Hand-over after the visit to the bar-supply distributor

They sell fittings to bars and bottle shops across the United States and want a lit sign for the wall or window: an LED sign that looks like neon tube. It reads "ICE COLD BEER" between two foaming glasses, inside a border. They expect to take 5,000 a year. Other motifs may follow, each in smaller numbers.

What they told me:

- **Artwork:** Letters in mixed bright colours, glasses and border red, foam and bubbles white. The colours never change, and must show by day with the sign off. Lit, each line should look unbroken from 2 m.
- **Reading distance:** Across a street, so letters at least 130 mm high.
- **Space:** At most 1,000 x 500 mm, and at most 35 mm from the wall to the foremost point.
- **Hanging:** Their fitting kit ends in two hooks of 3 mm wire, 650 mm apart. The sign must hang from these and take four times its own weight.
- **Handling:** Fitters pick it up flat by one end. It must not crack.
- **Weight:** 4 kg for the complete set without packing, to stay in the cheaper parcel band.
- **Power:** 120 V two-pin outlet, up to 2 m below the sign. Only a class 2 low-voltage supply may reach the sign.
- **Control:** On, off and brightness, down to a tenth of full, without visible flicker. The sign hangs above head height, and staff must reach the control from the floor.
- **Abuse:** A 100 N pull on the sign's cord, and a 100 N push on the control.
- **Place:** Dry, indoors, up to 40 °C in a sunny window, lit all opening hours.
- **Cost:** 70 dollars at the factory gate, packed, with no large tooling bill for a single motif.

# The design

**What the brief fixes**

The artwork comes to 26 separate lines: eleven letters, the border, and seven shapes for each glass. Together they run to about 9.3 m. Three loads matter: the weight on two hooks, the board's own weight when it is lifted flat by one end, and the 100 N pull and push. Class 2 power at 12 V means 5 A at most, which caps the light.

**Lines pressed into a grooved board**

One option is ready-made flexible light tube, clipped to a flat sheet. A 4 mm sheet would weigh only about 1.9 kg. But a clip every 50 mm means some 186 clips, all fitted by hand, and the foam outline has corners of 5 mm radius.

Moulded covers are the other option. There are 15 different shapes. At an assumed 3,000 dollars a mould, that adds 9 dollars to every sign in the first year, and the moulds serve one motif only.

I choose one extruded silicone cover from the reel, pressed into a routed groove over LED strip. A new motif then needs a new cutting path, but no mould. The silicone is tinted, so the colours show with the power off, and the strip beneath matches them.

**The groove and what lies in it**

The cover has a domed head, 8 mm wide and 5.3 mm high, and a foot 7.1 mm wide and 2.7 mm deep. The groove is 6.5 mm wide, so each side of the foot is squeezed by 0.3 mm. The head rests on the board's face and hides the groove's edges.

The groove is 4.2 mm deep: 2.7 for the foot, 0.5 clear, 0.7 for the LED and 0.3 for the strip. Its bottom corners have 0.75 mm radius, which leaves exactly 5 mm of flat floor for the 5 mm strip. The crown stands 8.5 mm above the LEDs, slightly more than their 8.33 mm pitch, so that the points merge.

**Why the board is 8 mm thick**

The border groove near a short edge is the weak line. Lifted flat by that end, the sign's 41 N acts about 432 mm away. Spread over 450 mm of width, that is 39 N·mm per millimetre. On the 3.8 mm left under the groove, 6 x 39 / 3.8² gives 16 MPa.

A 6 mm sheet would save 0.96 kg and meet the weight target, but it leaves only 1.8 mm. The same sum with 32 N gives 57 MPa before the notch effect of the groove's corner, and acrylic breaks at about 70. I take 8 mm black cast acrylic; its extra weight stays open until the distributor answers.

The hanging holes are 5 mm, with 6.5 mm of acrylic above them. At 165 N, four times the weight, each carries 82.5 N. Shear above the hole is 82.5 / (2 x 6.5 x 8) = 0.8 MPa. Even tenfold at the hole's edge, that is far below 70.

**Strip and wiring within 5 A**

A strip of 4.8 W/m takes slightly under 9.3 x 4.8, about 44 W, or 3.7 A. A 9.6 W/m strip would need 89 W, beyond the supply. The strip can be cut between any two LEDs, so each length holds a whole number. The price is a resistor for every LED, which turns much of the power into heat.

The strip cannot run as one chain. With rails 1 mm wide in 35 µm copper, about 0.5 ohm a metre each, 9.3 m fed from one end would call for a drop of 3.7 x 9.3 / 2 = 17 V. So every line has its own wire hole, and four branches of 24 AWG wire loop from line to line on the back. The text branch is the largest: 2.9 m, 14 W, 1.2 A. The border is fed at both ends of its loop, so no current travels more than about 1.25 m along its strip.

**A control in the cord**

A control box on the sign's back would be out of reach. It would also break the depth limit: 23 mm of case, 8 of board and 5.3 of cover make 36.3 mm before any knob. The switch and dimmer therefore sit in a 100 x 40 x 23 mm box in the cord, with a plug connection on each side. A failed dimmer can be changed without taking the sign down.

A timer on the circuit board chops the minus line through a transistor, at an estimated 600 Hz; the small resistors, diodes and capacitors round them are not drawn. The DC socket must be the 5 A type, because the common one carries 2.5 A. Under the potentiometer a 3 mm post carries a push on the knob into the base: 100 / 7.1 = 14 MPa, well below ABS's yield of about 40.

The case's screws stand 37 mm from its middle at the sign's end and 40 mm at the other. On an even pattern the base could be fitted the wrong way round; here its holes would miss those of the circuit board by 3 mm.

**The back of the sign**

The power lead ends in a moulded grommet, held by a small ABS hood cemented to the board. The hood also covers the two splices. It stands 13.5 mm high, and six 15 mm rubber feet keep it 1.5 mm off the wall. A 2 mm foam sheet covers the wires and their holes.

**Making it at 5,000 a year**

- **Board:** Routed in one set-up, face up, except for the 0.5 mm break on the back edge. One groove width and depth keeps the program simple.
- **Foam cover:** One stroke of a steel-rule die.
- **Case halves and hood:** Injection-moulded ABS, with 2 mm walls and 1° of draft. They carry nothing of the motif, so other signs can share the moulds.
- **Dimmer board:** Etched FR4, with the parts placed by machine.
- **Bought:** Cover profile, strip, wire, splices, leads, feet, switch, potentiometer, timer, transistor, DC socket, knob, screws and adapter.

**Order of assembly**

Strips go into the grooves first, and their links and wires are soldered. The wires are crimped to the lead, and every line is lit while it can still be reached. Then the silicone covers are pressed in, with a dab of silicone under each end. Foam, feet and hood follow on the back.

The dimmer is built upside down in its lid: switch, grommet, circuit board, base, screws. The potentiometer's nut and the knob come last.

**Check against the brief**

- **Size:** Met, 900 x 450 mm.
- **Depth:** Met by the sign itself, 5.3 + 8 + 15 = 28.3 mm. The control box in the cord is 39.5 mm deep with its knob, and the adapter 36. The distributor must be asked whether the 35 mm covers them; if so, the knob must be 4.5 mm lower and the adapter slimmer.
- **Letters:** Met, about 149 mm.
- **Colours with the sign off:** Met by the tinted covers.
- **Unbroken lines:** To be tested. Where strips are cut, I estimate 85 per cent of normal brightness at straight joints and 68 at letter tips.
- **Hooks and four times the weight:** Met by calculation, with holes 650 mm apart.
- **Lifting by one end:** To be tested. The plain stress is 16 MPa if the whole width shares the load, but I estimate about 40 at the groove's corner. With only 257 mm of the width loaded, that reaches the breaking 70, so the hands' grip must be worked out and, if need be, a stiffener bonded behind the groove.
- **Weight:** Missed. The set weighs about 4.4 kg against 4, because of the 8 mm board. A 7 mm sheet would bring it to about 3.9 kg, but the same sums then give 27 MPa plain and about 67 at the groove's corner, too near breaking. So before release the distributor must be asked whether they will pay the dearer parcel band for the thicker board.
- **Supply:** Met, with a 60 W class 2 adapter for the 120 V two-pin outlet.
- **Reach:** Met. The sign's lead is 1.5 m and the adapter's 1.2 m, together 2.7 m against 2.
- **Control from the floor:** Met. The box hangs at the end of the sign's 1.5 m lead.
- **Dimming and flicker:** To be tested. On and off are met: the 6 A switch carries 3.7 A.
- **Cord pull:** To be tested. The cement sees only about 0.1 MPa, but the soft grommet must not pull through.
- **Push on the control:** To be tested. The post holds by calculation, but the potentiometer and the snapped-in switch must take the push too.
- **40 °C:** To be tested. Spread over both faces, 44 W / (0.81 m² x 10 W/m²K) is a rise of about 5 K from the LEDs, so there is no heat sink. Sun on the black board adds far more: at an assumed 600 W/m² on its face, 600 / (2 x 10) = 30 K. That makes about 75 °C in the window, so the test before release must include the sun. The strips themselves run hotter, and cast acrylic serves only to about 80 °C. Their temperature, and their life at it over daily opening hours, must be worked out; the remedy is a paler board or weaker strip.
- **Cost:** Not costed; quotes must be set against the 70 dollars before release. Reel-bought covers, a single routing set-up and shared moulds serve it; soldering in the grooves is the labour to watch.

One weak spot remains in the dimmer. The potentiometer is held both by its nut and by the circuit board, so height errors bend the board slightly. These errors must be added up; if the solder joints can't bear them, the nut must go and the lid must clear the potentiometer's front.

design.py (build123d, millimetres) builds the pieces and their assembly, and ends with product, the parts list, where each made piece names the folder of its shop programs. Its other words: bodies: what moves as one, the first standing still; joins: how the copies of a body hold; joints: a tree, each at 0 in the pose drawn; cables: drawn only; order: each copy with the way it comes from, and how far; show: about six seconds of the product at work; stands: false if it is held, hung or bolted down; mounted: what a wall, door or bench holds; carries: the load of its use; yearly: how many are made in a year; spec: the ratings, loads, sizes and flows of such a product.

FILE: design.py
"""LED neon-style bar sign: silicone diffusers over LED strip in a grooved acrylic board, with a dimmer in its cord."""
import math
from itertools import pairwise

from build123d import *

# Backboard: its face is z = 0, its lower edge y = 0
BOARD_W, BOARD_H, BOARD_R = 900, 450, 30
BOARD_T, EDGE_BREAK = 8, 0.5  # cast sheet, 3.8 thick under the grooves, both edges broken
HANG_D, HANG_PITCH, HANG_DROP = 5, 650, 9
HANG_HOLES = [(side * HANG_PITCH / 2, BOARD_H - HANG_DROP) for side in (-1, 1)]
GROOVE_W, GROOVE_DEPTH, GROOVE_R = 6.5, 4.2, 0.75
FEED_D = 4.5  # one wire hole under each line

# Diffuser: extruded 8 x 8 neon cover from the reel, 70 Shore A. Its domed head stops on the board;
# its foot is solid at the groove's mouth, where it is squeezed, and hollow over the LEDs
HEAD_W, HEAD_R, KNIFE_R = 8, 3.8, 2.5  # free ends are cut blunt, with round corners
HEAD_H, FOOT_H, SQUEEZE, LEAD_IN = 5.3, 2.7, 0.6, 0.5
HOLLOW_W, HOLLOW_H, HOLLOW_R = 3.8, 2, 1.5

# LED strip: 2835 LEDs, with a cut mark and pads between every two. The zigzag type: each neck gives 0.2 in length and turns up to 50 degrees
VOLTS, WATTS = 12, 44  # 1110 LEDs of 0.04 W
STRIP_W, STRIP_T, LED_PITCH, LED = 5, 0.3, 8.33, (3.5, 2.8, 0.7)
STRIP_OVER, BUTT, MITRE = 2, 1.5, 3.5  # past a stroke's free end; gaps between two lengths, in line and at a sharp corner
LINK_D, LINK_LAP, PAD_PITCH = 0.5, 1, 2.6  # two links of enamelled wire bridge each gap

# Centrelines. A stroke is a ring's diameter, or corners (x, y, radius); ends (x, y) leave it open.
# A letter's origin is the foot of its stem, a glass's the middle of its base.
CAP, BOWL_W, BOWL_R = 141, 35, 17
BORDER_W, BORDER_H, BORDER_R = 864, 403, 28
LETTER_I = [[(0, 0), (0, CAP)]]
LETTER_C = [[(BOWL_W, 45), (BOWL_W, 0, BOWL_R), (0, 0, BOWL_R), (0, CAP, BOWL_R), (BOWL_W, CAP, BOWL_R), (BOWL_W, 92)]]
LETTER_E = [[(39, 0), (0, 0, 11), (0, CAP, 11), (30, CAP)], [(35, 58), (1, 58)]]
LETTER_O = [[(0, 0, BOWL_R), (0, CAP, BOWL_R), (BOWL_W, CAP, BOWL_R), (BOWL_W, 0, BOWL_R)]]
LETTER_L = [[(30, 0), (0, 0, 5), (0, CAP)]]
LETTER_D = [[(0, -1, 5), (0, CAP, 5), (36, CAP - 2, 21), (36, 5, 25)]]
LETTER_B = [[(0, 30), (0, CAP, 6), (37, CAP, 26), (37, 93, 45), (22, 72)], [(0, 30), (0, -1, 6), (36, 2, 31), (37, 73, 26), (1, 73)]]
LETTER_R = [[(0, 75), (0, CAP, 18), (37, CAP, 18), (37, 52, 19), (1, 52)], [(0, 75), (0, 0)], [(38, 1), (23, 52)]]
BORDER = [[(i * BORDER_W / 2, j * BORDER_H / 2, BORDER_R) for i, j in ((-1, -1), (-1, 1), (1, 1), (1, -1))]]
GLASS = [[(-40, 42, 17), (-48, 121, 240), (-76, 206, 100), (-77, 244, 17), (-49, 242, 12), (-31, 197, 19), (2, 195, 19), (2, 249, 7),
          (15, 251, 6), (23, 213, 11), (49, 208, 21), (66, 247, 8), (81, 250, 6), (57, 136, 420), (48, 48, 17), (6, 41, 260)]]
FROTH = [[(-80, 253, 17), (-80, 287, 17), (-54, 291, 5), (-44, 307, 29), (-11, 310, 5), (1, 330, 16), (22, 330, 24), (45, 307, 32),
          (82, 301, 19), (79, 265, 16), (49, 259, 5), (44, 231, 13), (30, 219, 7), (25, 268, 18), (-11, 266, 15), (-11, 211, 7),
          (-26, 219, 9), (-30, 253, 15)]]
GLASS_FOOT = [[(-41, 0, 13), (-40, 28, 14), (45, 28, 12), (45, 5, 11), (10, 0, 200)]]
LARGE_RING, MIDDLE_RING, SMALL_RING = [64], [32], [29]

# Layout: each line's strokes, colour and places; the rows are centred and the two glasses stand level
TOP_ROW, LOW_ROW, GLASS_PITCH, GLASS_Y = 222, 55, 620, 60
UPPER_BUBBLE, CENTRE_BUBBLE, LOWER_BUBBLE = (-34, 171), (11, 132), (-12, 74)
COLOURS = {"red": "#f52003", "white": "#eceed6", "ice blue": "#8aefdf", "lemon": "#f0ea02",
           "green": "#59f925", "pink": "#fc6ebe", "golden": "#fcd703"}


def on_glasses(*spots):
    return [(side * GLASS_PITCH / 2 + x, GLASS_Y + y) for side in (-1, 1) for x, y in spots]


LINES = {
    "I": (LETTER_I, "ice blue", [(-182, TOP_ROW)]),
    "C": (LETTER_C, "lemon", [(-155, TOP_ROW), (-23, TOP_ROW)]),
    "green E": (LETTER_E, "green", [(-99, TOP_ROW)]),
    "O": (LETTER_O, "pink", [(38, TOP_ROW)]),
    "L": (LETTER_L, "green", [(98, TOP_ROW)]),
    "D": (LETTER_D, "ice blue", [(146, TOP_ROW)]),
    "B": (LETTER_B, "golden", [(-98, LOW_ROW)]),
    "golden E": (LETTER_E, "golden", [(-38, LOW_ROW), (11, LOW_ROW)]),
    "R": (LETTER_R, "golden", [(60, LOW_ROW)]),
    "border": (BORDER, "red", [(0, BOARD_H / 2)]),
    "glass": (GLASS, "red", on_glasses((0, 0))),
    "glass foot": (GLASS_FOOT, "red", on_glasses((0, 0))),
    "froth": (FROTH, "white", on_glasses((0, 0))),
    "large ring": (LARGE_RING, "white", on_glasses(CENTRE_BUBBLE)),
    "middle ring": (MIDDLE_RING, "white", on_glasses(UPPER_BUBBLE, CENTRE_BUBBLE)),
    "small ring": (SMALL_RING, "white", on_glasses(LOWER_BUBBLE)),
}

# Where each line's strip is cut and linked (x, y, gap): first over its wire hole, then at branches and sharp corners
# A branch meets the side of another length, so its cut also names the pad on each rail there that its links run on to.
# The bowls of B and R are fed from the stem, and their far ends stay unlinked
E_PADS, R_PADS, UNLINKED = [(1.3, 53.7), (-1.3, 61.9)], [(21.1, 50.9), (20.7, 53.5)], []
E_CUTS = [(3.5, 58, BUTT, E_PADS)]
CUTS = {
    "I": [(0, 66, BUTT)],
    "C": [(0, 73, BUTT)],
    "green E": E_CUTS,
    "O": [(0, 66, BUTT)],
    "L": [(5, 0, MITRE)],
    "D": [(1, 2, MITRE), (0.5, 137.5, MITRE)],
    "B": [(0, 30, BUTT), (1.5, 139, MITRE), (0.5, 2.5, MITRE), (25, 76, BUTT, UNLINKED), (3.5, 73, BUTT, UNLINKED)],
    "golden E": E_CUTS,
    "R": [(0, 75, BUTT), (3.5, 52, BUTT, UNLINKED), (24, 48.5, BUTT, R_PADS)],
    "border": [(-GLASS_PITCH / 2, -BORDER_H / 2, BUTT)],
    "glass": [(9, 250, MITRE), (73.5, 248.5, MITRE)],
    "glass foot": [(0, 28, BUTT)],
    "froth": [(-17.5, 215.5, MITRE), (-53, 293, MITRE), (-13, 310, MITRE), (48.5, 256.5, MITRE), (34, 226, MITRE)],
    **{line: [(0, -LINES[line][0][0] / 2, BUTT)] for line in ("large ring", "middle ring", "small ring")},
}

# On the back: insulated jumpers loop from line to line under a cover; the cord clip houses their two splices with the lead
WIRE_D, CORE_D, LEAD_D, ADAPTER_LEAD_D = 1.1, 2, 5, 4  # 24 AWG jumpers, 2 x 18 AWG leads
COVER_L, COVER_W, COVER_T, COVER_R, COVER_Y, COVER_PLAY = 720, 320, 2, 10, 170, 0.5
CLIP_AT, CLIP_PLAN, CLIP_H, CLIP_WING, CLIP_NOTCH = (150, 115), (60, 18, 3), 13.5, 7, (11, 1.5)
SPLICE_D, SPLICE_L, SPLICE_MOUTH, SPLICE_PITCH = 4.2, 24, (3.2, 5), 5
BUMPER_D, BUMPER_TIP, BUMPER_H, BUMPER_INSET = 20, 16.8, 15, 12  # they keep the cord clip off the wall
BUMPERS = [(side * x, y) for side in (-1, 1) for x, y in (  # in each corner, and beside each hanging hole
    (BOARD_W / 2 - BOARD_R, BOARD_R), (BOARD_W / 2 - BOARD_R, BOARD_H - BOARD_R), (HANG_PITCH / 2 - BUMPER_D, BOARD_H - BUMPER_INSET))]

# Dimmer: it lies on z = 0, its pigtail leaves at -x for the sign's socket, and the adapter's plug enters at +x
COUPLING_AT, DIMMER_AT, ADAPTER_AT = (-50, 60), (100, 60), (310, 90)
CASE_PLAN = CASE_L, CASE_W, CASE_R = 100, 40, 6
CASE_H, SHELL_R, WALL, DRAFT = 23, 3, 2, 1
SPLIT, RIM_GAP = 14.5, 0.3  # the rims stay apart, so that the screws clamp the board
LID_RIM = SPLIT + RIM_GAP
TONGUE_L, TONGUE_W, TONGUE_H, PLAY = 70, 0.9, 1.5, 0.2
BASE_BOSS_D, LID_BOSS_D, POST_D, ROOT_R = 8.6, 5.8, 3, 0.5
SCREWS = [(x, y) for x in (-37, 40) for y in (-11.5, 11.5)]  # uneven, so that the base fits only one way round
PILOT_D, CLEAR_D, RECESS_D = 2.4, 3.5, 6.2
PCB_L, PCB_W, PCB_T, PCB_R, PCB_Z = 94, 34, 1.6, 3, 6.4
PCB_TOP = PCB_Z + PCB_T
PIN_HOLE, WIRE_HOLE, LUG_SLOT, SWITCH_WINDOW = 1.1, 1.6, (2.2, 1.3), (22, 16, 1)
LEAD_PADS, SWITCH_PADS = [(-34, -2.4), (-34, 2.4)], [(1.8, -12), (-3, -12)]
SWITCH_X, SWITCH_CUT = -18, (19.4, 13)  # cut-out of a 21 x 15 rocker switch in a 2 mm panel
POT_X, POT_HOLE, WELL_D, KNOB_GAP = 20, 7.3, 17, 0.5  # the M7 bush's nut lies in a well under the knob
SOCKET_X, SOCKET_HOLE = 33.8, 11.5
TIMER_AT, TRANSISTOR_AT = (6, 12), (22, 12)

# Bought units; sockets, plugs and adapter are drawn without their contacts and insides
SCREW_D, SCREW_L, SCREW_HEAD_D, SCREW_HEAD_H = 2.9, 13, 5.5, 2.4
BARREL_D, BARREL_PIN, BARREL_L, GRIP_D, GRIP_L = 5.5, 2.1, 9.5, 10, 34  # DC barrel 5.5 x 2.1, centre plus
SOCKET_BODY, SOCKET_FRONT, SOCKET_PINS, PIN_L = (14.4, 9, 11), 13.7, [(0, 0), (6, 0), (3, 4.7)], 3.5
RELIEF_D, RELIEF_L, RELIEF_INSIDE, NECK_AF, NECK_L = 11, 14, 4.5, 7.5, 2.4
ADAPTER, BLADE, BLADE_PITCH, BLADE_X = (95, 50, 36), (6.35, 1.5, 16.7), 12.7, 25  # NEMA 1-15 plug

# Rocker switch, to its data sheet
SWITCH_L = 21  # rim length, in front of the panel
SWITCH_W = 15  # rim width
SWITCH_RIM = 2  # rim thickness
SWITCH_CUT_L = 19.2  # cut-out length
SWITCH_CUT_W = 13  # cut-out width
SWITCH_PANEL_MIN = 0.8  # thinnest panel
SWITCH_PANEL_MAX = 2.5  # thickest panel
SWITCH_DEPTH = 12.5  # body depth behind the panel's front, without the tabs
SWITCH_TILT = 10  # tilt of the rocker to either side
SWITCH_TAB_W = 4.8  # width of the push-on tabs
SWITCH_TAB_L = 7.5  # length of the tabs
SWITCH_TABS = [[0, 0], [7, 0]]  # tabs' places, x and y

# Potentiometer, to its data sheet
POT_W = 9.5  # body width
POT_FRONT = 10  # panel's back above the board
POT_BUSH = 7  # bush thread, major diameter
POT_BUSH_L = 5  # bush length from the panel's back
POT_SHAFT = 6  # shaft diameter
POT_LEN = 15  # shaft's end from the panel's back
POT_FLATS = [[4.5, 7]]  # flat on a D shaft: thickness left, length
POT_SPLINES = []  # teeth round a splined, split shaft
POT_PIN_Y = 7.5  # pins from the shaft's axis
POT_PIN = 2.5  # pin spacing
POT_PEG = 9.6  # distance between the two holding lugs, level with the shaft
POT_PANEL = 1.6  # panel thickness for which the nut is drawn
POT_TURN = 300
POT_LEADS, POT_LUGS = [(-POT_PIN_Y, k * POT_PIN) for k in (1, 0, -1)], [(0, k * POT_PEG / 2) for k in (1, -1)]  # as it stands on the board
WELL_FLOOR = PCB_TOP + POT_FRONT + POT_PANEL

# Knob, to its data sheet
KNOB_D = 20  # grip diameter
KNOB_SKIRT = 20  # diameter of the skirt, or of the grip where there is none
KNOB_H = 16  # height
KNOB_SHAFT = 6  # bore
KNOB_FLAT = 4.5  # from the flat to the far side of the bore; over SHAFT where there is no flat
KNOB_TEETH = 0  # teeth of the shaft's knurl, 0 for a smooth shaft
KNOB_DEPTH = 13  # how far the shaft enters, from the underside
KNOB_NUT = 16  # diameter of the hollow that covers the shaft's nut
KNOB_NUT_H = 2.5  # depth of that hollow
KNOB_FLUTES = 20  # flutes round the grip

UP = (Align.CENTER, Align.CENTER, Align.MIN)


def centreline(stroke):
    with BuildLine() as line:
        if not isinstance(stroke, list):
            CenterArc((0, 0), stroke / 2, 0, 360)
        elif radii := [corner[2] for corner in stroke if len(corner) == 3]:
            FilletPolyline(*[corner[:2] for corner in stroke], radius=radii, close=len(radii) == len(stroke))
        else:
            Line(stroke)
    return line.wire()


def band(strokes, width):
    """The face that a round pen of this width draws along the strokes."""
    with BuildSketch() as pen:
        for path in map(centreline, strokes):
            if len(path.edges()) == 1 and not path.is_closed:
                SlotArc(path.edge(), width)
            else:
                make_face(path.offset_2d(width / 2).edges())
            if path.is_closed:
                make_face(path.offset_2d(-width / 2).edges(), mode=Mode.SUBTRACT)
    return pen.sketch


def station(path, distance):
    """A place so far along a path, its x axis pointing along it."""
    share = distance / path.length % 1 if path.is_closed else distance / path.length
    return Plane(path @ share, path % share, (0, 0, 1)).location


def cuts_on(path, line):
    """The line's cuts that lie on this path: how far along it, their gaps, and a branch's pads."""
    spots = [(Vertex(x, y, 0), cut) for x, y, *cut in CUTS[line]]
    return [(path.param_at_point(path.closest_points(spot)[0]) * path.length, *cut) for spot, cut in spots if path.distance_to(spot) < LINK_D]


def feeds(*lines):
    """Where the wires of these lines come through the board."""
    return [Pos(place) * next(station(path, cut[0][0]) for path in map(centreline, LINES[line][0]) if (cut := cuts_on(path, line)))
            for line in lines for place in LINES[line][2]]


FEED_HOLES = sorted((round(feed.position.X, 3), round(feed.position.Y, 3)) for feed in feeds(*LINES))


def groove_room(strokes):
    with BuildPart() as room:
        with BuildSketch():
            add(band(strokes, GROOVE_W))
        extrude(amount=-GROOVE_DEPTH)
        fillet(room.edges().group_by(Axis.Z)[0], GROOVE_R)
    return room.part


def make_backboard():
    with BuildPart() as board:
        with BuildSketch(), Locations((0, BOARD_H / 2)):
            RectangleRounded(BOARD_W, BOARD_H, BOARD_R)
        extrude(amount=-BOARD_T)
        chamfer(board.edges() - board.edges().filter_by(Axis.Z), EDGE_BREAK)
        for strokes, _, places in LINES.values():
            with Locations(places):
                add(groove_room(strokes), mode=Mode.SUBTRACT)
        with Locations(FEED_HOLES):
            Hole(FEED_D / 2, BOARD_T)
        with Locations(HANG_HOLES):
            Hole(HANG_D / 2, BOARD_T)
    return board.part


def head_section():
    with BuildSketch(Plane.YZ) as section:
        head = Rectangle(HEAD_W, HEAD_H, align=UP[1:])
        fillet(head.vertices().group_by(Axis.Y)[-1], HEAD_R)
    return section.sketch


def make_diffuser(strokes):
    # Cut to length and bent into the groove, with the foot snipped round at free ends; the shoulder is z = 0.
    # The lengths of one line are butted and bonded, and drawn as one
    paths = [centreline(stroke) for stroke in strokes]
    ends = [station(path, k * path.length) * Rot(Z=180 * (1 - k)) for path in paths if not path.is_closed for k in (0, 1)]
    with BuildPart() as tip:
        extrude(head_section(), HEAD_W / 2)
        with BuildSketch():
            RectangleRounded(HEAD_W, HEAD_W, KNIFE_R)
        extrude(amount=HEAD_H, mode=Mode.INTERSECT)
    with BuildPart() as hollow:
        with BuildSketch(Plane.XY.offset(-FOOT_H)):
            add(band(strokes, HOLLOW_W))
        extrude(amount=HOLLOW_H)
        fillet(hollow.edges().group_by(Axis.Z)[-1], HOLLOW_R)
    with BuildPart() as line:
        with BuildSketch():
            add(band(strokes, GROOVE_W + SQUEEZE))
        extrude(amount=-FOOT_H)
        chamfer(line.edges().group_by(Axis.Z)[0], LEAD_IN)
        add(hollow.part, mode=Mode.SUBTRACT)
        for path in paths:
            sweep(station(path, 0) * head_section(), path)
        with Locations([end for end in ends if sum(path.distance_to(end.position) < HEAD_W / 2 for path in paths) == 1]):
            add(tip.part)
    return line.part


def led_places(path, line):
    """From cut to cut lies a whole number of the strip's units, each with its LED in the middle."""
    cuts, places = sorted(cuts_on(path, line)), []
    cuts = [*cuts, (cuts[0][0] + path.length, cuts[0][1])] if path.is_closed else [(-STRIP_OVER, 0), *cuts, (path.length + STRIP_OVER, 0)]
    for (start, first_gap, *_), (end, last_gap, *_) in pairwise(cuts):
        length = end - start - (first_gap + last_gap) / 2
        count = round(length / LED_PITCH) if length > LED_PITCH else 0
        places += [station(path, start + first_gap / 2 + (k + 0.5) * length / count) for k in range(count)]
    return places


def links(place, gap, pads=None):
    """The wires at a cut: straight across its gap, or from a branch's end on to these pads."""
    with BuildSketch() as wires:
        if pads is None:
            with Locations(place), GridLocations(0, PAD_PITCH, 1, 2):
                Rectangle(gap + 2 * LINK_LAP, LINK_D)
        else:
            for side, pad in zip((1, -1), pads):
                start, knee = ((place * Pos(x, side * PAD_PITCH / 2)).position for x in (-gap / 2 - LINK_LAP, gap / 2))
                add(band([[(start.X, start.Y), (knee.X, knee.Y, 2 * LINK_D), pad]], LINK_D))
    return wires.faces() if pads != UNLINKED else []


def make_led_strip(line):
    # The lengths of one line with their links, drawn without necks, pads and resistors
    strokes = LINES[line][0]
    paths = [centreline(stroke) for stroke in strokes]
    cuts = [(station(path, distance), *cut) for path in paths for distance, *cut in cuts_on(path, line)]
    with BuildPart() as strip:
        with BuildSketch(Plane.XY.offset(-GROOVE_DEPTH)):
            add(band(strokes, STRIP_W))
            for place, gap, *_ in cuts:
                with Locations(place):
                    Rectangle(gap, GROOVE_W, mode=Mode.SUBTRACT)
        extrude(amount=STRIP_T)
        with BuildSketch(Plane.XY.offset(STRIP_T - GROOVE_DEPTH)):
            add([wire for cut in cuts for wire in links(*cut)])
        extrude(amount=LINK_D)
        with Locations((0, 0, STRIP_T - GROOVE_DEPTH)):
            with Locations([place for path in paths for place in led_places(path, line)]):
                Box(*LED, align=UP)
    return strip.part


def make_splice():
    # One end takes the lead's 18 AWG core, the other the four branches' 24 AWG cores twisted together: 0.82 mm2 in each.
    # It hangs on its wires inside the cord clip; drawn uncrimped
    with BuildPart() as splice:
        Cylinder(SPLICE_D / 2, SPLICE_L, rotation=(0, 90, 0))
        with Locations(Plane.YZ.offset(SPLICE_L / 2), Plane.ZY.offset(SPLICE_L / 2)):
            Hole(SPLICE_MOUTH[0] / 2, SPLICE_MOUTH[1])
    return splice.part


def make_bus_cover():
    # Self-adhesive; its window locates the cord clip and clears the grommet. It drapes over the jumpers; drawn flat
    with BuildPart() as cover:
        with BuildSketch():
            with Locations((0, COVER_Y)):
                RectangleRounded(COVER_L, COVER_W, COVER_R)
            with Locations((CLIP_AT[0], CLIP_AT[1] - RELIEF_L / 2)):
                RectangleRounded(CLIP_PLAN[1] + 2 * (CLIP_WING + COVER_PLAY), CLIP_PLAN[0] + RELIEF_L + 2 * COVER_PLAY, CLIP_PLAN[2], mode=Mode.SUBTRACT)
        extrude(amount=COVER_T)
    return cover.part


def make_bumper():
    with BuildPart() as bumper:
        with Locations((0, 0, -BUMPER_H)):
            Cone(BUMPER_TIP / 2, BUMPER_D / 2, BUMPER_H, align=UP)
    return bumper.part


def cup(plan, rim, to, inset=0):
    """A drafted body from its rim to its closed end; with an inset, the room inside."""
    length, width, radius = plan
    with BuildPart() as body:
        with BuildSketch(Plane.XY.offset(rim)):
            RectangleRounded(length - 2 * inset, width - 2 * inset, radius - inset)
        extrude(amount=abs(to - rim) - inset, dir=(0, 0, to - rim), taper=DRAFT)
        fillet(body.edges().group_by(Axis.Z)[-1 if to > rim else 0], min(SHELL_R, radius - 0.4) - inset)
    return body.part


def clip_outside():
    with BuildPart() as body:
        add(cup(CLIP_PLAN, 0, CLIP_H))
        with BuildSketch():  # wings, cemented to the board
            RectangleRounded(CLIP_PLAN[0] - 2 * CLIP_PLAN[2] - 2, CLIP_PLAN[1] + 2 * CLIP_WING, WALL)
        extrude(amount=WALL, taper=DRAFT)
    return body.part


def make_cord_clip():
    """A hood over the splices: one end wall takes the hexagon neck of the lead's grommet, the jumpers leave under the other."""
    with BuildPart() as clip:
        add(clip_outside())
        add(cup(CLIP_PLAN, 0, CLIP_H, WALL), mode=Mode.SUBTRACT)
        with BuildSketch(Plane.YZ):
            with Locations((0, RELIEF_D / 2)):
                neck = RegularPolygon(NECK_AF / 2, 6, major_radius=False)
            Trapezoid(2 * neck.radius + 2 * PLAY, RELIEF_D / 2, math.degrees(math.atan2(RELIEF_D / 2, PLAY)), align=UP[1:])
        extrude(amount=-CLIP_PLAN[0], mode=Mode.SUBTRACT)
        with BuildSketch(Plane.YZ):
            Rectangle(*CLIP_NOTCH, align=UP[1:])
        extrude(amount=CLIP_PLAN[0], mode=Mode.SUBTRACT)
    return clip.part

def case_shell(rim, to):
    with BuildPart() as shell:
        add(cup(CASE_PLAN, rim, to))
        add(cup(CASE_PLAN, rim, to, WALL), mode=Mode.SUBTRACT)
        with BuildSketch(Plane.YZ.offset(-CASE_L / 2)), Locations((0, SPLIT)):
            RegularPolygon(NECK_AF / 2, 6, major_radius=False)
        with BuildSketch(Plane.YZ.offset(CASE_L / 2)), Locations((0, SPLIT)):
            Circle(SOCKET_HOLE / 2)
        extrude(amount=2 * WALL, both=True, mode=Mode.SUBTRACT)
    return shell.part


def boss_roots(half, z):
    return half.edges().filter_by_position(Axis.Z, z - 0.01, z + 0.01).filter_by(lambda edge: edge.is_closed)


def screw_recesses():
    with BuildPart() as recesses:
        with BuildSketch(), Locations(SCREWS):
            Circle(RECESS_D / 2)
        extrude(amount=PCB_Z - WALL, taper=DRAFT)
    return recesses.part

def make_dimmer_base():
    with BuildPart() as base:
        add(case_shell(SPLIT, 0))
        with BuildSketch(Plane.XY.offset(PCB_Z)):
            with Locations(SCREWS):
                Circle(BASE_BOSS_D / 2)
            with Locations((POT_X, 0)):  # post under the knob
                Circle(POST_D / 2)
        extrude(amount=WALL - PCB_Z, taper=-DRAFT)
        fillet(boss_roots(base, WALL), ROOT_R)
        with Locations((0, 0, SPLIT)), GridLocations(0, CASE_W - 2 * WALL + TONGUE_W, 1, 2):
            Box(TONGUE_L, TONGUE_W, TONGUE_H, align=UP)
        add(screw_recesses(), mode=Mode.SUBTRACT)
        with Locations(SCREWS):
            Hole(CLEAR_D / 2, PCB_Z)
    return base.part


def nut_well():
    with BuildPart() as well:
        with BuildSketch(Plane.XY.offset(CASE_H)), Locations((POT_X, 0)):
            Circle(WELL_D / 2)
        extrude(amount=WELL_FLOOR - CASE_H, taper=DRAFT)
        fillet(well.edges().group_by(Axis.Z)[0], ROOT_R)
    return well.part


def make_dimmer_lid():
    ceiling = CASE_H - WALL
    with BuildPart() as lid:
        add(case_shell(LID_RIM, CASE_H))
        with BuildSketch(Plane.XY.offset(PCB_TOP)), Locations(SCREWS):
            Circle(LID_BOSS_D / 2)
        extrude(amount=ceiling - PCB_TOP, taper=-DRAFT)
        with BuildSketch(Plane.XY.offset(PCB_TOP + POT_FRONT)), Locations((POT_X, 0)):
            Circle(WELL_D / 2 + POT_PANEL)
        extrude(amount=ceiling - PCB_TOP - POT_FRONT, taper=-DRAFT)
        fillet(boss_roots(lid, ceiling), ROOT_R)
        add(nut_well(), mode=Mode.SUBTRACT)
        with BuildSketch(Plane.XY.offset(PCB_TOP)), Locations(SCREWS):
            Circle(PILOT_D / 2)
        extrude(amount=ceiling - PCB_TOP, taper=DRAFT / 2, mode=Mode.SUBTRACT)
        with Locations((0, 0, LID_RIM)), GridLocations(0, CASE_W - 2 * WALL, 1, 2):
            Box(TONGUE_L + 2 * PLAY, 2 * (TONGUE_W + PLAY), TONGUE_H, align=UP, mode=Mode.SUBTRACT)
        with Locations((SWITCH_X, 0, ceiling)):
            Box(*SWITCH_CUT, WALL, align=UP, mode=Mode.SUBTRACT)
        with Locations((POT_X, 0, WELL_FLOOR)):
            Hole(POT_HOLE / 2, POT_PANEL)
    return lid.part


def make_dimmer_board():
    with BuildPart() as board:
        with BuildSketch():
            RectangleRounded(PCB_L, PCB_W, PCB_R)
            with Locations((SWITCH_X, 0)):
                RectangleRounded(*SWITCH_WINDOW, mode=Mode.SUBTRACT)
            with Locations(SCREWS):
                Circle(CLEAR_D / 2, mode=Mode.SUBTRACT)
            with Locations(LEAD_PADS + SWITCH_PADS + [(SOCKET_X + x, y) for x, y in SOCKET_PINS]):
                Circle(WIRE_HOLE / 2, mode=Mode.SUBTRACT)
            with Locations((POT_X, 0)), Locations(POT_LEADS):
                Circle(PIN_HOLE / 2, mode=Mode.SUBTRACT)
            with Locations((POT_X, 0)), Locations(POT_LUGS):
                SlotOverall(*LUG_SLOT, mode=Mode.SUBTRACT)
        extrude(amount=PCB_T)
    return board.part


def make_screw():
    with BuildPart() as screw:
        Cylinder(SCREW_HEAD_D / 2, SCREW_HEAD_H, align=UP)
        fillet(screw.edges().sort_by(Axis.Z)[-1], 1)
        with Locations((0, 0, -SCREW_L)):
            Cylinder(SCREW_D / 2, SCREW_L, align=UP)
        chamfer(screw.edges().sort_by(Axis.Z)[0], 1)
        with Locations((0, 0, SCREW_HEAD_H)), PolarLocations(0, 2, angular_range=180):  # cross recess
            Box(SCREW_D, 0.7, SCREW_D, mode=Mode.SUBTRACT)
    return screw.part


def make_switch_housing():
    with BuildPart() as housing:
        with Locations((0, 0, SWITCH_RIM / 2)):
            Box(SWITCH_L, SWITCH_W, SWITCH_RIM)
        fillet(housing.edges().filter_by(Axis.Z), 1)
        chamfer(housing.faces().sort_by(Axis.Z)[-1].edges(), 0.5)
        with Locations((0, 0, -SWITCH_DEPTH / 2)):
            Box(SWITCH_CUT_L - 0.3, SWITCH_CUT_W - 0.3, SWITCH_DEPTH)
        with BuildSketch(Plane.XZ):  # snap wedges at both ends; their slopes take every panel thickness
            end = SWITCH_CUT_L / 2 - 0.2
            Polygon((end, -SWITCH_PANEL_MIN), (end + 0.75, -SWITCH_PANEL_MAX - 0.4), (end, -SWITCH_DEPTH * 0.65), align=None)
            mirror(about=Plane.YZ)
        extrude(amount=SWITCH_CUT_W * 0.22, both=True)
        with Locations((0, 0, -2.5 - SWITCH_L / 10)):  # well for the rocker
            Box(SWITCH_CUT_L - 2.3, SWITCH_CUT_W - 1.7, SWITCH_L, align=(Align.CENTER, Align.CENTER, Align.MIN), mode=Mode.SUBTRACT)
        with Locations(Location((0, 0, SWITCH_RIM / 2), (90, 0, 0))):
            Cylinder(0.65, SWITCH_CUT_W - 0.8, mode=Mode.SUBTRACT)  # the rocker's pivots snap in here
        with Locations(*[(x, y, -SWITCH_DEPTH - SWITCH_TAB_L / 2) for x, y in SWITCH_TABS]):
            Box(0.8, SWITCH_TAB_W, SWITCH_TAB_L)
        with Locations(*[Location((x, y, -SWITCH_DEPTH - SWITCH_TAB_L * 0.6), (0, 90, 0)) for x, y in SWITCH_TABS]):
            Cylinder(SWITCH_TAB_W / 7, 2, mode=Mode.SUBTRACT)
    return housing.part


def make_switch_rocker():
    r, slope = SWITCH_CUT_L / 2 - 1.3, math.tan(math.radians(SWITCH_TILT))
    top = SWITCH_RIM / 2 + 0.3  # height of the V's bottom above the pivot
    with BuildPart() as level:
        with BuildSketch(Plane.XZ):
            Circle(r)
            Polygon((0, top), (r, top + r * slope), (r, -2), (-r, -2), (-r, top + r * slope), align=None, mode=Mode.INTERSECT)
        extrude(amount=SWITCH_CUT_W / 2 - 1, both=True)
        with Locations(Location((0, 0, 0), (90, 0, 0))):
            Cylinder(0.6, SWITCH_CUT_W - 0.9)
        with BuildSketch(Plane(Location((0.55 * r, 0, top + 0.55 * r * slope), (0, -SWITCH_TILT, 0)))):
            Rectangle(r * 0.4, 0.6)  # I: on
        extrude(amount=-0.2, mode=Mode.SUBTRACT)
        with BuildSketch(Plane(Location((-0.55 * r, 0, top + 0.55 * r * slope), (0, SWITCH_TILT, 0)))):
            Circle(r * 0.2)  # O: off
            Circle(r * 0.2 - 0.5, mode=Mode.SUBTRACT)
        extrude(amount=-0.2, mode=Mode.SUBTRACT)
    with BuildPart() as rocker:
        with Locations(Location((0, 0, SWITCH_RIM / 2), (0, -SWITCH_TILT, 0))):
            add(level.part)
    return rocker.part


def make_pot_body():
    with BuildPart() as body:
        with Locations((0, -0.3, POT_FRONT / 2)):
            Box(POT_W, 10.6, POT_FRONT)
        fillet(body.edges().filter_by(Axis.Z), 0.8)
        with Locations((0, -POT_PIN_Y / 2 - 1.8, POT_FRONT - 5)):
            Box(POT_W - 1, POT_PIN_Y - 3, 1.6)  # the track's board, with the pins riveted on
        with Locations(*[(k * POT_PIN, -POT_PIN_Y, (POT_FRONT - 8.5) / 2) for k in (-1, 0, 1)]):
            Box(0.9, 0.5, POT_FRONT - 1.5)
        with Locations(*[(s * POT_PEG / 2, 0, (POT_FRONT - 3.5) / 2) for s in (-1, 1)]):
            Box(0.8, 1.8, POT_FRONT + 3.5)  # holding lugs of the front plate
        with Locations((0, 0, POT_FRONT + POT_BUSH_L / 2)):
            Cylinder(POT_BUSH / 2, POT_BUSH_L)
        chamfer(body.edges().sort_by(Axis.Z)[-1], 0.3)
        with Locations((0, 0, POT_FRONT - 2)):
            Cylinder(POT_SHAFT / 2 + 0.06, 20, align=(Align.CENTER, Align.CENTER, Align.MIN), mode=Mode.SUBTRACT)
    return body.part


def make_pot_shaft():
    with BuildPart() as shaft:
        with Locations((0, 0, POT_FRONT + POT_LEN / 2 - 0.9)):
            Cylinder(POT_SHAFT / 2, POT_LEN + 1.8)
        chamfer(shaft.edges().sort_by(Axis.Z)[-1], 0.5)
        for thick, length in POT_FLATS:
            with Locations((0, thick - POT_SHAFT / 2 + 5, POT_FRONT + POT_LEN - length / 2)):
                Box(10, 10, length, mode=Mode.SUBTRACT)
        for teeth in POT_SPLINES:
            with Locations((0, 0, POT_FRONT + POT_LEN - 3.5)):
                Box(1, 10, 7, mode=Mode.SUBTRACT)  # the split lets the knob spring on
                with PolarLocations(POT_SHAFT / 2, teeth, start_angle=180 / teeth):
                    Box(0.5, 0.4, 7, mode=Mode.SUBTRACT)
    return shaft.part


def make_pot_nut():
    with BuildPart() as nut:
        with BuildSketch(Plane.XY.offset(POT_FRONT + POT_PANEL)):
            RegularPolygon(POT_BUSH / 2 + 1.5, 6, major_radius=False)
        extrude(amount=2)
        with Locations((0, 0, POT_FRONT + POT_PANEL)):
            Cylinder(POT_BUSH / 2 + 0.03, 10, mode=Mode.SUBTRACT)
    return nut.part


def make_knob():
    low = Align.CENTER, Align.CENTER, Align.MIN
    with BuildPart() as knob:
        Cylinder(KNOB_SKIRT / 2, 1.5, align=low)
        with Locations((0, 0, 1.5)):
            Cone(KNOB_SKIRT / 2, KNOB_D / 2, 1.5, align=low) if KNOB_SKIRT > KNOB_D else Cylinder(KNOB_D / 2, 1.5, align=low)
        with BuildSketch(Plane.XY.offset(3)):
            Circle(KNOB_D / 2)
            with PolarLocations(KNOB_D / 2 + 0.25, KNOB_FLUTES, 180 / KNOB_FLUTES):
                Circle(0.055 * KNOB_D + 0.1, mode=Mode.SUBTRACT)
        extrude(amount=KNOB_H - 4)
        with Locations((0, 0, KNOB_H - 1)):
            Cone(KNOB_D / 2, KNOB_D / 2 - 0.8, 1, align=low)
        Cylinder(KNOB_NUT / 2, KNOB_NUT_H, align=low, mode=Mode.SUBTRACT)
        if KNOB_NUT > 11:  # larger knobs are hollow round the hub
            with BuildSketch():
                Circle(KNOB_NUT / 2)
                Circle(4.75, mode=Mode.SUBTRACT)
            extrude(amount=KNOB_H - 2.5, mode=Mode.SUBTRACT)
        with BuildSketch():
            Circle(KNOB_SHAFT / 2)
            with Locations((0, KNOB_FLAT)):
                Rectangle(KNOB_SHAFT, KNOB_SHAFT, mode=Mode.SUBTRACT)  # the shaft's flat
            for k in range(KNOB_TEETH):
                with PolarLocations(KNOB_SHAFT / 2, 1, 20 * k):
                    Rectangle(0.4, 0.4, rotation=45)
        extrude(amount=KNOB_DEPTH, mode=Mode.SUBTRACT)
        with Locations((0, 0.25 * KNOB_D, KNOB_H - 0.4)):
            Box(1.2, 0.3 * KNOB_D, 0.4, align=low, mode=Mode.SUBTRACT)  # room for the mark
    return knob.part


def make_timer():
    with BuildPart() as timer:  # SO-8
        with Locations((0, 0, 0.15)):
            Box(4.9, 3.9, 1.6, align=UP)
        with GridLocations(1.27, 4.8, 4, 2):
            Box(0.4, 1.2, 1, align=UP)
    return timer.part


def make_transistor():
    with BuildPart() as transistor:  # TO-252
        Box(6.1, 6.6, 2.3, align=UP)
        with Locations((-3.1, 0, 0)):
            Box(2, 5.3, 0.5, align=UP)
        with Locations((4, 0, 0)), GridLocations(0, 4.56, 1, 2):
            Box(3.5, 0.75, 0.5, align=UP)
    return transistor.part


def make_dc_socket():
    with BuildPart() as socket:
        with Locations((SOCKET_FRONT, 0, 0)):
            Box(*SOCKET_BODY, align=(Align.MAX, Align.CENTER, Align.MIN))
        with BuildSketch(Plane.YZ.offset(SOCKET_FRONT)), Locations((0, SPLIT - PCB_TOP)):
            Circle(BARREL_D / 2)
            Circle(BARREL_PIN / 2, mode=Mode.SUBTRACT)
        extrude(amount=-BARREL_L, mode=Mode.SUBTRACT)
        with Locations(SOCKET_PINS):
            Box(1, 1, 2 * PIN_L)
    return socket.part


def make_dc_plug():
    pin, barrel, grip = BARREL_PIN / 2, BARREL_D / 2, GRIP_D / 2
    with BuildPart() as plug:
        with BuildSketch():
            Polygon((-BARREL_L, pin), (0, pin), (0, 0), (GRIP_L, 0), (GRIP_L, barrel), (GRIP_L - RELIEF_L, grip), (0, grip),
                    (0, barrel), (-BARREL_L, barrel), align=None)
        revolve(axis=Axis.X)
    return plug.part


def make_lead_socket():
    pin, barrel, grip = BARREL_PIN / 2, BARREL_D / 2, RELIEF_D / 2
    with BuildPart() as socket:
        with BuildSketch():
            Polygon((-GRIP_L, 0), (0, 0), (0, pin), (-BARREL_L, pin), (-BARREL_L, barrel), (0, barrel), (0, grip),
                    (RELIEF_L - GRIP_L, grip), (-GRIP_L, barrel), align=None)
        revolve(axis=Axis.X)
    return socket.part


def make_strain_relief():
    """Moulded on the lead: two flanges take a pull or push, the hexagon neck between them a twist."""
    bore, flange = LEAD_D / 2, RELIEF_D / 2
    with BuildPart() as bush:
        with BuildSketch():
            Polygon((-RELIEF_L, bore), (RELIEF_INSIDE, bore), (RELIEF_INSIDE, flange), (-WALL, flange), (-RELIEF_L, bore + 0.7), align=None)
        revolve(axis=Axis.X)
        with BuildSketch(Plane.YZ):
            Circle(RELIEF_D)
            RegularPolygon(NECK_AF / 2, 6, major_radius=False, mode=Mode.SUBTRACT)
        extrude(amount=NECK_L, mode=Mode.SUBTRACT)
    return bush.part


def make_adapter():
    with BuildPart() as adapter:
        Box(*ADAPTER, align=UP)
        fillet(adapter.edges(), 4)
        with Locations((BLADE_X, 0, ADAPTER[2])), GridLocations(0, BLADE_PITCH, 1, 2):
            Box(*BLADE, align=UP)
        with Locations(Location((-ADAPTER[0] / 2, 0, SPLIT), (0, -90, 0))):
            Cone(RELIEF_D / 2, BARREL_D / 2, RELIEF_L, align=UP)
    return adapter.part


# Frames: the board's face and back, and the units in its cord
FACE = Plane.XZ.location
BACK = FACE * Location((0, 0, -BOARD_T), (0, 180, 0))
DIMMER, SUPPLY = Pos(DIMMER_AT), Pos(ADAPTER_AT)
SWITCH = DIMMER * Pos(SWITCH_X, 0, CASE_H)
POT = DIMMER * Location((POT_X, 0, PCB_TOP), -90)
SOCKET = DIMMER * Pos(SOCKET_X, 0, PCB_TOP)
PLUG = DIMMER * Pos(SOCKET_X + SOCKET_FRONT, 0, SPLIT)
COUPLING = Pos(*COUPLING_AT, RELIEF_D / 2)
CLIP = BACK * Location((*CLIP_AT, 0), 90)
SPLICES = {side: CLIP * Pos(0, side * SPLICE_PITCH / 2, SPLICE_D / 2) for side in (1, -1)}  # plus, minus
DIMMER_RELIEF = DIMMER * Pos(-CASE_L / 2, 0, SPLIT)
SIGN_RELIEF = CLIP * Pos(-CLIP_PLAN[0] / 2, 0, RELIEF_D / 2)


def diffusers(line):
    piece = make_diffuser(LINES[line][0])
    return [FACE * Pos(place) * piece for place in LINES[line][2]]


def strips(line):
    piece = make_led_strip(line)
    return [FACE * Pos(place) * piece for place in LINES[line][2]]


if __name__ == "__main__":
    assembly = Compound(children=[
        FACE * make_backboard(),  # Backboard-1
        *diffusers("I"),  # Diffuser I
        *diffusers("C"),  # Diffuser C
        *diffusers("green E"),  # Diffuser green E
        *diffusers("O"),  # Diffuser O
        *diffusers("L"),  # Diffuser L
        *diffusers("D"),  # Diffuser D
        *diffusers("B"),  # Diffuser B
        *diffusers("golden E"),  # Diffuser golden E
        *diffusers("R"),  # Diffuser R
        *diffusers("border"),  # Diffuser border
        *diffusers("glass"),  # Diffuser glass
        *diffusers("glass foot"),  # Diffuser glass foot
        *diffusers("froth"),  # Diffuser froth
        *diffusers("large ring"),  # Diffuser large ring
        *diffusers("middle ring"),  # Diffuser middle ring
        *diffusers("small ring"),  # Diffuser small ring
        *strips("I"),  # LED strip I
        *strips("C"),  # LED strip C
        *strips("green E"),  # LED strip green E
        *strips("O"),  # LED strip O
        *strips("L"),  # LED strip L
        *strips("D"),  # LED strip D
        *strips("B"),  # LED strip B
        *strips("golden E"),  # LED strip golden E
        *strips("R"),  # LED strip R
        *strips("border"),  # LED strip border
        *strips("glass"),  # LED strip glass
        *strips("glass foot"),  # LED strip glass foot
        *strips("froth"),  # LED strip froth
        *strips("large ring"),  # LED strip large ring
        *strips("middle ring"),  # LED strip middle ring
        *strips("small ring"),  # LED strip small ring
        *[frame * make_splice() for frame in SPLICES.values()],  # Splice
        BACK * make_bus_cover(),  # Bus cover-1
        *[FACE * Pos(*spot, -BOARD_T) * make_bumper() for spot in BUMPERS],  # Bumper
        CLIP * make_cord_clip(),  # Cord clip-1
        DIMMER * make_dimmer_base(),  # Dimmer base-1
        DIMMER * make_dimmer_lid(),  # Dimmer lid-1
        DIMMER * Pos(Z=PCB_Z) * make_dimmer_board(),  # Dimmer board-1
        *[DIMMER * Location((x, y, PCB_Z - WALL), (180, 0, 0)) * make_screw() for x, y in SCREWS],  # Screw
        SWITCH * make_switch_housing(),  # Switch-1
        SWITCH * make_switch_rocker(),  # Switch rocker-1
        POT * make_pot_body(),  # Potentiometer-1
        POT * make_pot_shaft(),  # Potentiometer shaft-1
        POT * make_pot_nut(),  # Potentiometer nut-1
        POT * Pos(Z=CASE_H - PCB_TOP + KNOB_GAP) * make_knob(),  # Knob-1
        SOCKET * make_dc_socket(),  # DC socket-1
        DIMMER * Pos(*TIMER_AT, PCB_TOP) * make_timer(),  # Timer-1
        DIMMER * Pos(*TRANSISTOR_AT, PCB_TOP) * make_transistor(),  # Transistor-1
        *[frame * make_strain_relief() for frame in (DIMMER_RELIEF, SIGN_RELIEF)],  # Strain relief
        COUPLING * make_lead_socket(),  # Lead socket-1
        *[frame * make_dc_plug() for frame in (PLUG, COUPLING)],  # DC plug
        SUPPLY * make_adapter(),  # Adapter-1
    ])


def at(frame, *point):
    return list((frame * Pos(*point)).position)


def cable(d, colour, *points):
    return {"d": d, "finish": f"{colour} plastic", "through": [["sign", point, way] for point, way in points]}


def hole_way(feed, lane, way):
    """A core in its lane of a wire hole: at the strip's link, and at the back of the board."""
    return [(at(FACE * feed, 0, lane * WIRE_D, z), way) for z in (STRIP_T - GROOVE_DEPTH, -BOARD_T)]


def along_back(start, end, side):
    """One core of a pair that runs straight between two places on the face's plane."""
    way = (end - start).normalized()
    shift = Vector(way.Y, -way.X) * side * WIRE_D / 2 - Vector(0, 0, BOARD_T + WIRE_D / 2)
    return [(at(FACE, *(spot + shift)), at(FACE, *way)) for spot in (start + way * FEED_D, end - way * FEED_D)]


def branch(number, chain, side, colour):
    """One pole of a branch: from its splice under the cord clip's wall to the first line, then from line to line."""
    lane, clip_end = (2 * number - len(BRANCHES) + 1 + side / 2) * WIRE_D, CLIP_PLAN[0] / 2
    fan = (FACE.inverse() * CLIP * Pos(clip_end + RELIEF_L, lane, -BOARD_T)).position
    start = [(at(SPLICES[side], SPLICE_L / 2 - SPLICE_MOUTH[1], 0, 0), TOP), (at(SPLICES[side], SPLICE_L / 2, 0, 0), TOP),
             *[(at(CLIP, clip_end + x, lane, WIRE_D / 2), TOP) for x in (-2 * WALL, 2 * WALL)]]
    starts = [(fan, start), *[(feed.position, hole_way(feed, 1.5 * side, REAR)) for feed in chain]]
    return [cable(WIRE_D, colour, *points, *along_back(spot, feed.position, side), *hole_way(feed, side / 2, FRONT)[::-1])
            for (spot, points), feed in zip(starts, chain)]


def copies(kind):
    return [f"{kind} {line}-{k + 1}" for line, (_, _, places) in LINES.items() for k in range(len(places))]


def bought(name, material, finish, **more):
    return {"bought": name, "material": material, "finish": finish, **more}


RIGHT, FRONT, REAR, TOP, DOWN = [1, 0, 0], [0, -1, 0], [0, 1, 0], [0, 0, 1], [0, 0, -1]
POLES = [(1, "red"), (-1, "black")]
GLASS_FEEDS = feeds("glass", "froth", "large ring", "middle ring", "small ring", "glass foot")
BRANCHES = [  # border, left glass, text, right glass: 1.2 A at most in each
    feeds("border"),
    sorted((feed for feed in GLASS_FEEDS if feed.position.X < 0), key=lambda feed: feed.position.Y),
    [*sorted(feeds("I", "C", "green E", "O", "L", "D"), key=lambda feed: feed.position.X),
     *sorted(feeds("B", "golden E", "R"), key=lambda feed: -feed.position.X)],
    sorted((feed for feed in GLASS_FEEDS if feed.position.X > 0), key=lambda feed: feed.position.Y),
]
SIGN_END, DIMMER_END = (at(frame, RELIEF_INSIDE, 0, 0) for frame in (SIGN_RELIEF, DIMMER_RELIEF))
UNDER_PCB = (WALL + PCB_Z) / 2
BUMPER_COPIES = [f"Bumper-{k + 1}" for k in range(len(BUMPERS))]
ROCKER_SWITCH = "rectangular rocker switch 21 x 15, cut-out 19.2 x 13, 1-pole, 6 A"
POTENTIOMETER = "PCB potentiometer 9 mm, 100k linear, M7 bush, D shaft 15"

def bush_thread(male, start, end):
    return [{"male": male, "d": POT_BUSH, "pitch": 0.75, "from": [0, 0, POT_FRONT + start], "to": [0, 0, POT_FRONT + end]}]


product = {
    "name": "LED neon-style bar sign",
    "yearly": 5000,

    "pieces": {
        "Backboard": {"folder": "backboard", "material": "acrylic", "finish": "#13160d plastic"},
        # its white flanks reflect the light into the tinted crown; drawn in the crown's colour
        **{f"Diffuser {line}": bought(f"extruded silicone neon cover 8 x 8, {colour} with white flanks, cut from a 50 m reel",
                                      "silicone", f"{COLOURS[colour]} translucent plastic") for line, (_, colour, _) in LINES.items()},
        **{f"LED strip {line}": bought(f"bendable LED strip 12 V, 4.8 W/m, 120 LEDs/m, 5 mm wide, {colour}, single-LED cut, cut to length",
                                       "polyimide", "white plastic") for line, (_, colour, _) in LINES.items()},
        "Splice": bought("insulated crimp butt connector for wire 0.5 to 1.5 mm2, 19 A", "copper", "red plastic", grams=0.7),
        "Bus cover": {"folder": "bus_cover", "material": "foam", "finish": "black foam"},
        "Bumper": bought(f"FOOT {BUMPER_D}x{BUMPER_H}", "rubber", "black rubber"),
        "Cord clip": {"folder": "cord_clip", "material": "ABS", "finish": "black plastic"},
        "Dimmer base": {"folder": "dimmer_base", "material": "ABS", "finish": "black plastic"},
        "Dimmer lid": {"folder": "dimmer_lid", "material": "ABS", "finish": "black plastic"},
        "Dimmer board": {"folder": "dimmer_board", "material": "FR4", "finish": "green plastic"},
        "Screw": {"bought": f"TAPPING {SCREW_D}x{SCREW_L}"},
        "Switch": bought(ROCKER_SWITCH, "pa66", "black plastic", grams=2.8),
        "Switch rocker": bought(ROCKER_SWITCH, "pa66", "black plastic", grams=0.9),
        "Potentiometer": bought(POTENTIOMETER, "zinc steel", "zinc steel", grams=3.4, threads=bush_thread(True, 0.5, POT_BUSH_L)),
        "Potentiometer shaft": bought(POTENTIOMETER, "aluminium", "aluminium", grams=1.1),
        "Potentiometer nut": bought(POTENTIOMETER, "nickel brass", "nickel", grams=0.7, threads=bush_thread(False, POT_PANEL, POT_PANEL + 2)),
        "Knob": bought("control knob for shaft 6 mm D, 20 x 16, black", "abs", "matt black plastic", grams=3),
        # it must be the 5 A type: the common socket of this size carries only 2.5 A
        "DC socket": bought("high-current thin-pin DC jack 5.5 x 2.1 for boards, 5 A", "PBT", "black plastic", grams=1.7),
        "Timer": bought("timer 555, SO-8", "PBT", "black plastic", grams=0.1),
        "Transistor": bought("N-channel MOSFET 40 V, 10 milliohm, TO-252", "PBT", "black plastic", grams=0.3),
        "Strain relief": bought("strain relief grommet, moulded on a 5 mm lead 2 x 18 AWG", "PVC", "black plastic"),  # soft PVC
        "Lead socket": bought("in-line DC barrel socket 5.5 x 2.1, 5 A, moulded on the sign's lead", "PVC", "black plastic", grams=6),
        "DC plug": bought("DC barrel plug 5.5 x 2.1, 5 A, moulded on its lead", "PVC", "black plastic", grams=5),
        "Adapter": bought("plug-in power supply 120 V to 12 V, 5 A, 60 W, class 2, fused, short-circuit proof, NEMA 1-15", "PC", "black plastic", grams=190),
    },
    "bodies": {"sign": ["Backboard-1"], "rocker": ["Switch rocker-1"], "knob": ["Potentiometer shaft-1", "Knob-1"]},
    "joins": [
        # the foot holds by its squeeze; a dab of neutral-cure silicone in the room under each end stops it peeling
        *[[copy, "Backboard-1", "press"] for copy in copies("Diffuser")],
        # strips, cover and bumpers stick by their own adhesive, the clip by solvent cement
        *[[copy, "Backboard-1", "glue"] for copy in (*copies("LED strip"), *BUMPER_COPIES, "Bus cover-1", "Cord clip-1")],
        ["Timer-1", "Dimmer board-1", "solder"], ["Transistor-1", "Dimmer board-1", "solder"],
        ["Potentiometer-1", "Dimmer board-1", "solder"], ["DC socket-1", "Dimmer board-1", "solder"], ["Switch-1", "Dimmer lid-1", "snap"],
        # all pull off by hand: the knob springs on its D shaft, each plug is held by its socket's contact spring
        ["Knob-1", "Potentiometer shaft-1", "press"], ["DC plug-1", "DC socket-1", "press"], ["DC plug-2", "Lead socket-1", "press"],
    ],
    "joints": [
        {"name": "switch", "type": "hinge", "on": "sign", "moves": "rocker", "at": at(SWITCH, 0, 0, SWITCH_RIM / 2), "axis": REAR, "range": [0, 2 * SWITCH_TILT]},
        {"name": "dim", "type": "hinge", "on": "sign", "moves": "knob", "at": at(POT, 0, 0, POT_FRONT), "axis": DOWN, "range": [0, POT_TURN]},
    ],
    "cables": [
        # adapter to its plug: 1.2 m, drawn short
        cable(ADAPTER_LEAD_D, "black", (at(PLUG, GRIP_L, 0, 0), RIGHT), (at(SUPPLY, -ADAPTER[0] / 2 - RELIEF_L, 0, SPLIT), RIGHT)),
        # soldered from the switch's tabs to the dimmer board
        *[cable(CORE_D, "red", (at(DIMMER, SWITCH_X + tab, -SWITCH_TAB_W / 2, UNDER_PCB), FRONT),
                (at(DIMMER, x - 2 * CORE_D, y, UNDER_PCB), RIGHT), (at(DIMMER, x, y, PCB_Z), TOP)) for (tab, _), (x, y) in zip(SWITCH_TABS, SWITCH_PADS[::-1])],
        # the dimmer's pigtail: cores on its board, sheath from its grommet to its plug
        *[cable(CORE_D, colour, (DIMMER_END, RIGHT), (at(DIMMER, *pad, PCB_TOP), DOWN)) for pad, (_, colour) in zip(LEAD_PADS, POLES)],
        cable(LEAD_D, "black", (at(COUPLING, GRIP_L, 0, 0), RIGHT), (at(DIMMER_RELIEF, -RELIEF_L, 0, 0), RIGHT), (DIMMER_END, RIGHT)),
        # the sign's lead: cores in the splices, sheath from its grommet to its socket; 1.5 m, drawn short
        *[cable(CORE_D, colour, (SIGN_END, TOP), *[(at(SPLICES[side], x - SPLICE_L / 2, 0, 0), TOP) for x in (0, SPLICE_MOUTH[1])]) for side, colour in POLES],
        cable(LEAD_D, "black", (SIGN_END, DOWN), (at(SIGN_RELIEF, -RELIEF_L, 0, 0), DOWN), (at(COUPLING, -GRIP_L, 0, 0), RIGHT)),
        # jumpers: all lines hang in parallel
        *[jumper for number, chain in enumerate(BRANCHES) for pole in POLES for jumper in branch(number, chain, *pole)],
    ],
    "order": [
        {"put": ["Backboard-1"]},
        {"put": copies("LED strip"), "from": FRONT, "travel": 20},  # then links and jumpers are soldered to the strips' pads
        {"put": ["Splice-1", "Splice-2", "Strain relief-2", "Lead socket-1"], "from": REAR, "travel": 20},  # crimped; every line is lit on trial
        {"put": copies("Diffuser"), "from": FRONT, "travel": 20},
        {"put": ["Bus cover-1", *BUMPER_COPIES], "from": REAR, "travel": 20},
        {"put": ["Cord clip-1"], "from": REAR, "travel": 20},
        {"group": "board", "steps": [
            {"put": ["Dimmer board-1"]},
            {"put": ["Timer-1", "Transistor-1"], "from": TOP, "travel": 20},
            {"put": ["Potentiometer-1", "Potentiometer shaft-1", "DC socket-1"], "from": TOP, "travel": 20}]},
        {"group": "dimmer", "steps": [
            {"put": ["Dimmer lid-1"]},
            {"put": ["Switch-1", "Switch rocker-1"], "from": TOP, "travel": 30},
            {"put": ["Strain relief-1"], "from": DOWN, "travel": 20},
            {"put": ["@board"], "from": DOWN, "travel": 40},  # with the pigtail's cores on; then the switch is wired
            {"put": ["Dimmer base-1"], "from": DOWN, "travel": 30},
            {"put": [f"Screw-{k + 1}" for k in range(len(SCREWS))], "from": DOWN, "travel": 25},
            {"put": ["Potentiometer nut-1"], "from": TOP, "travel": 20},
            {"put": ["Knob-1"], "from": TOP, "travel": 20}]},
        {"put": ["@dimmer"], "from": REAR, "travel": 60},
        {"put": ["DC plug-1", "DC plug-2", "Adapter-1"], "from": RIGHT, "travel": 20},
    ],
    "show": [{"move": {"switch": 2 * SWITCH_TILT}, "seconds": 0.5}, {"light": True, "seconds": 2.5}, {"move": {"dim": POT_TURN}, "seconds": 3}],
    "stands": False,
    "mounted": ["Backboard-1"],  # it hangs by its two holes on the installer's hooks or chain
    "carries": [{"on": ["Backboard-1"], "newtons": 165}],  # the proof load of those holes, four times its weight
    "spec": {"volts": VOLTS, "watts": WATTS, "ip": 20, "size": [BOARD_W, None, BOARD_H], "grams": 4400,
             "loads": [{"on": "Strain relief-2", "newtons": 100, "way": DOWN}, {"on": "Knob-1", "newtons": 100, "way": DOWN}]},
}
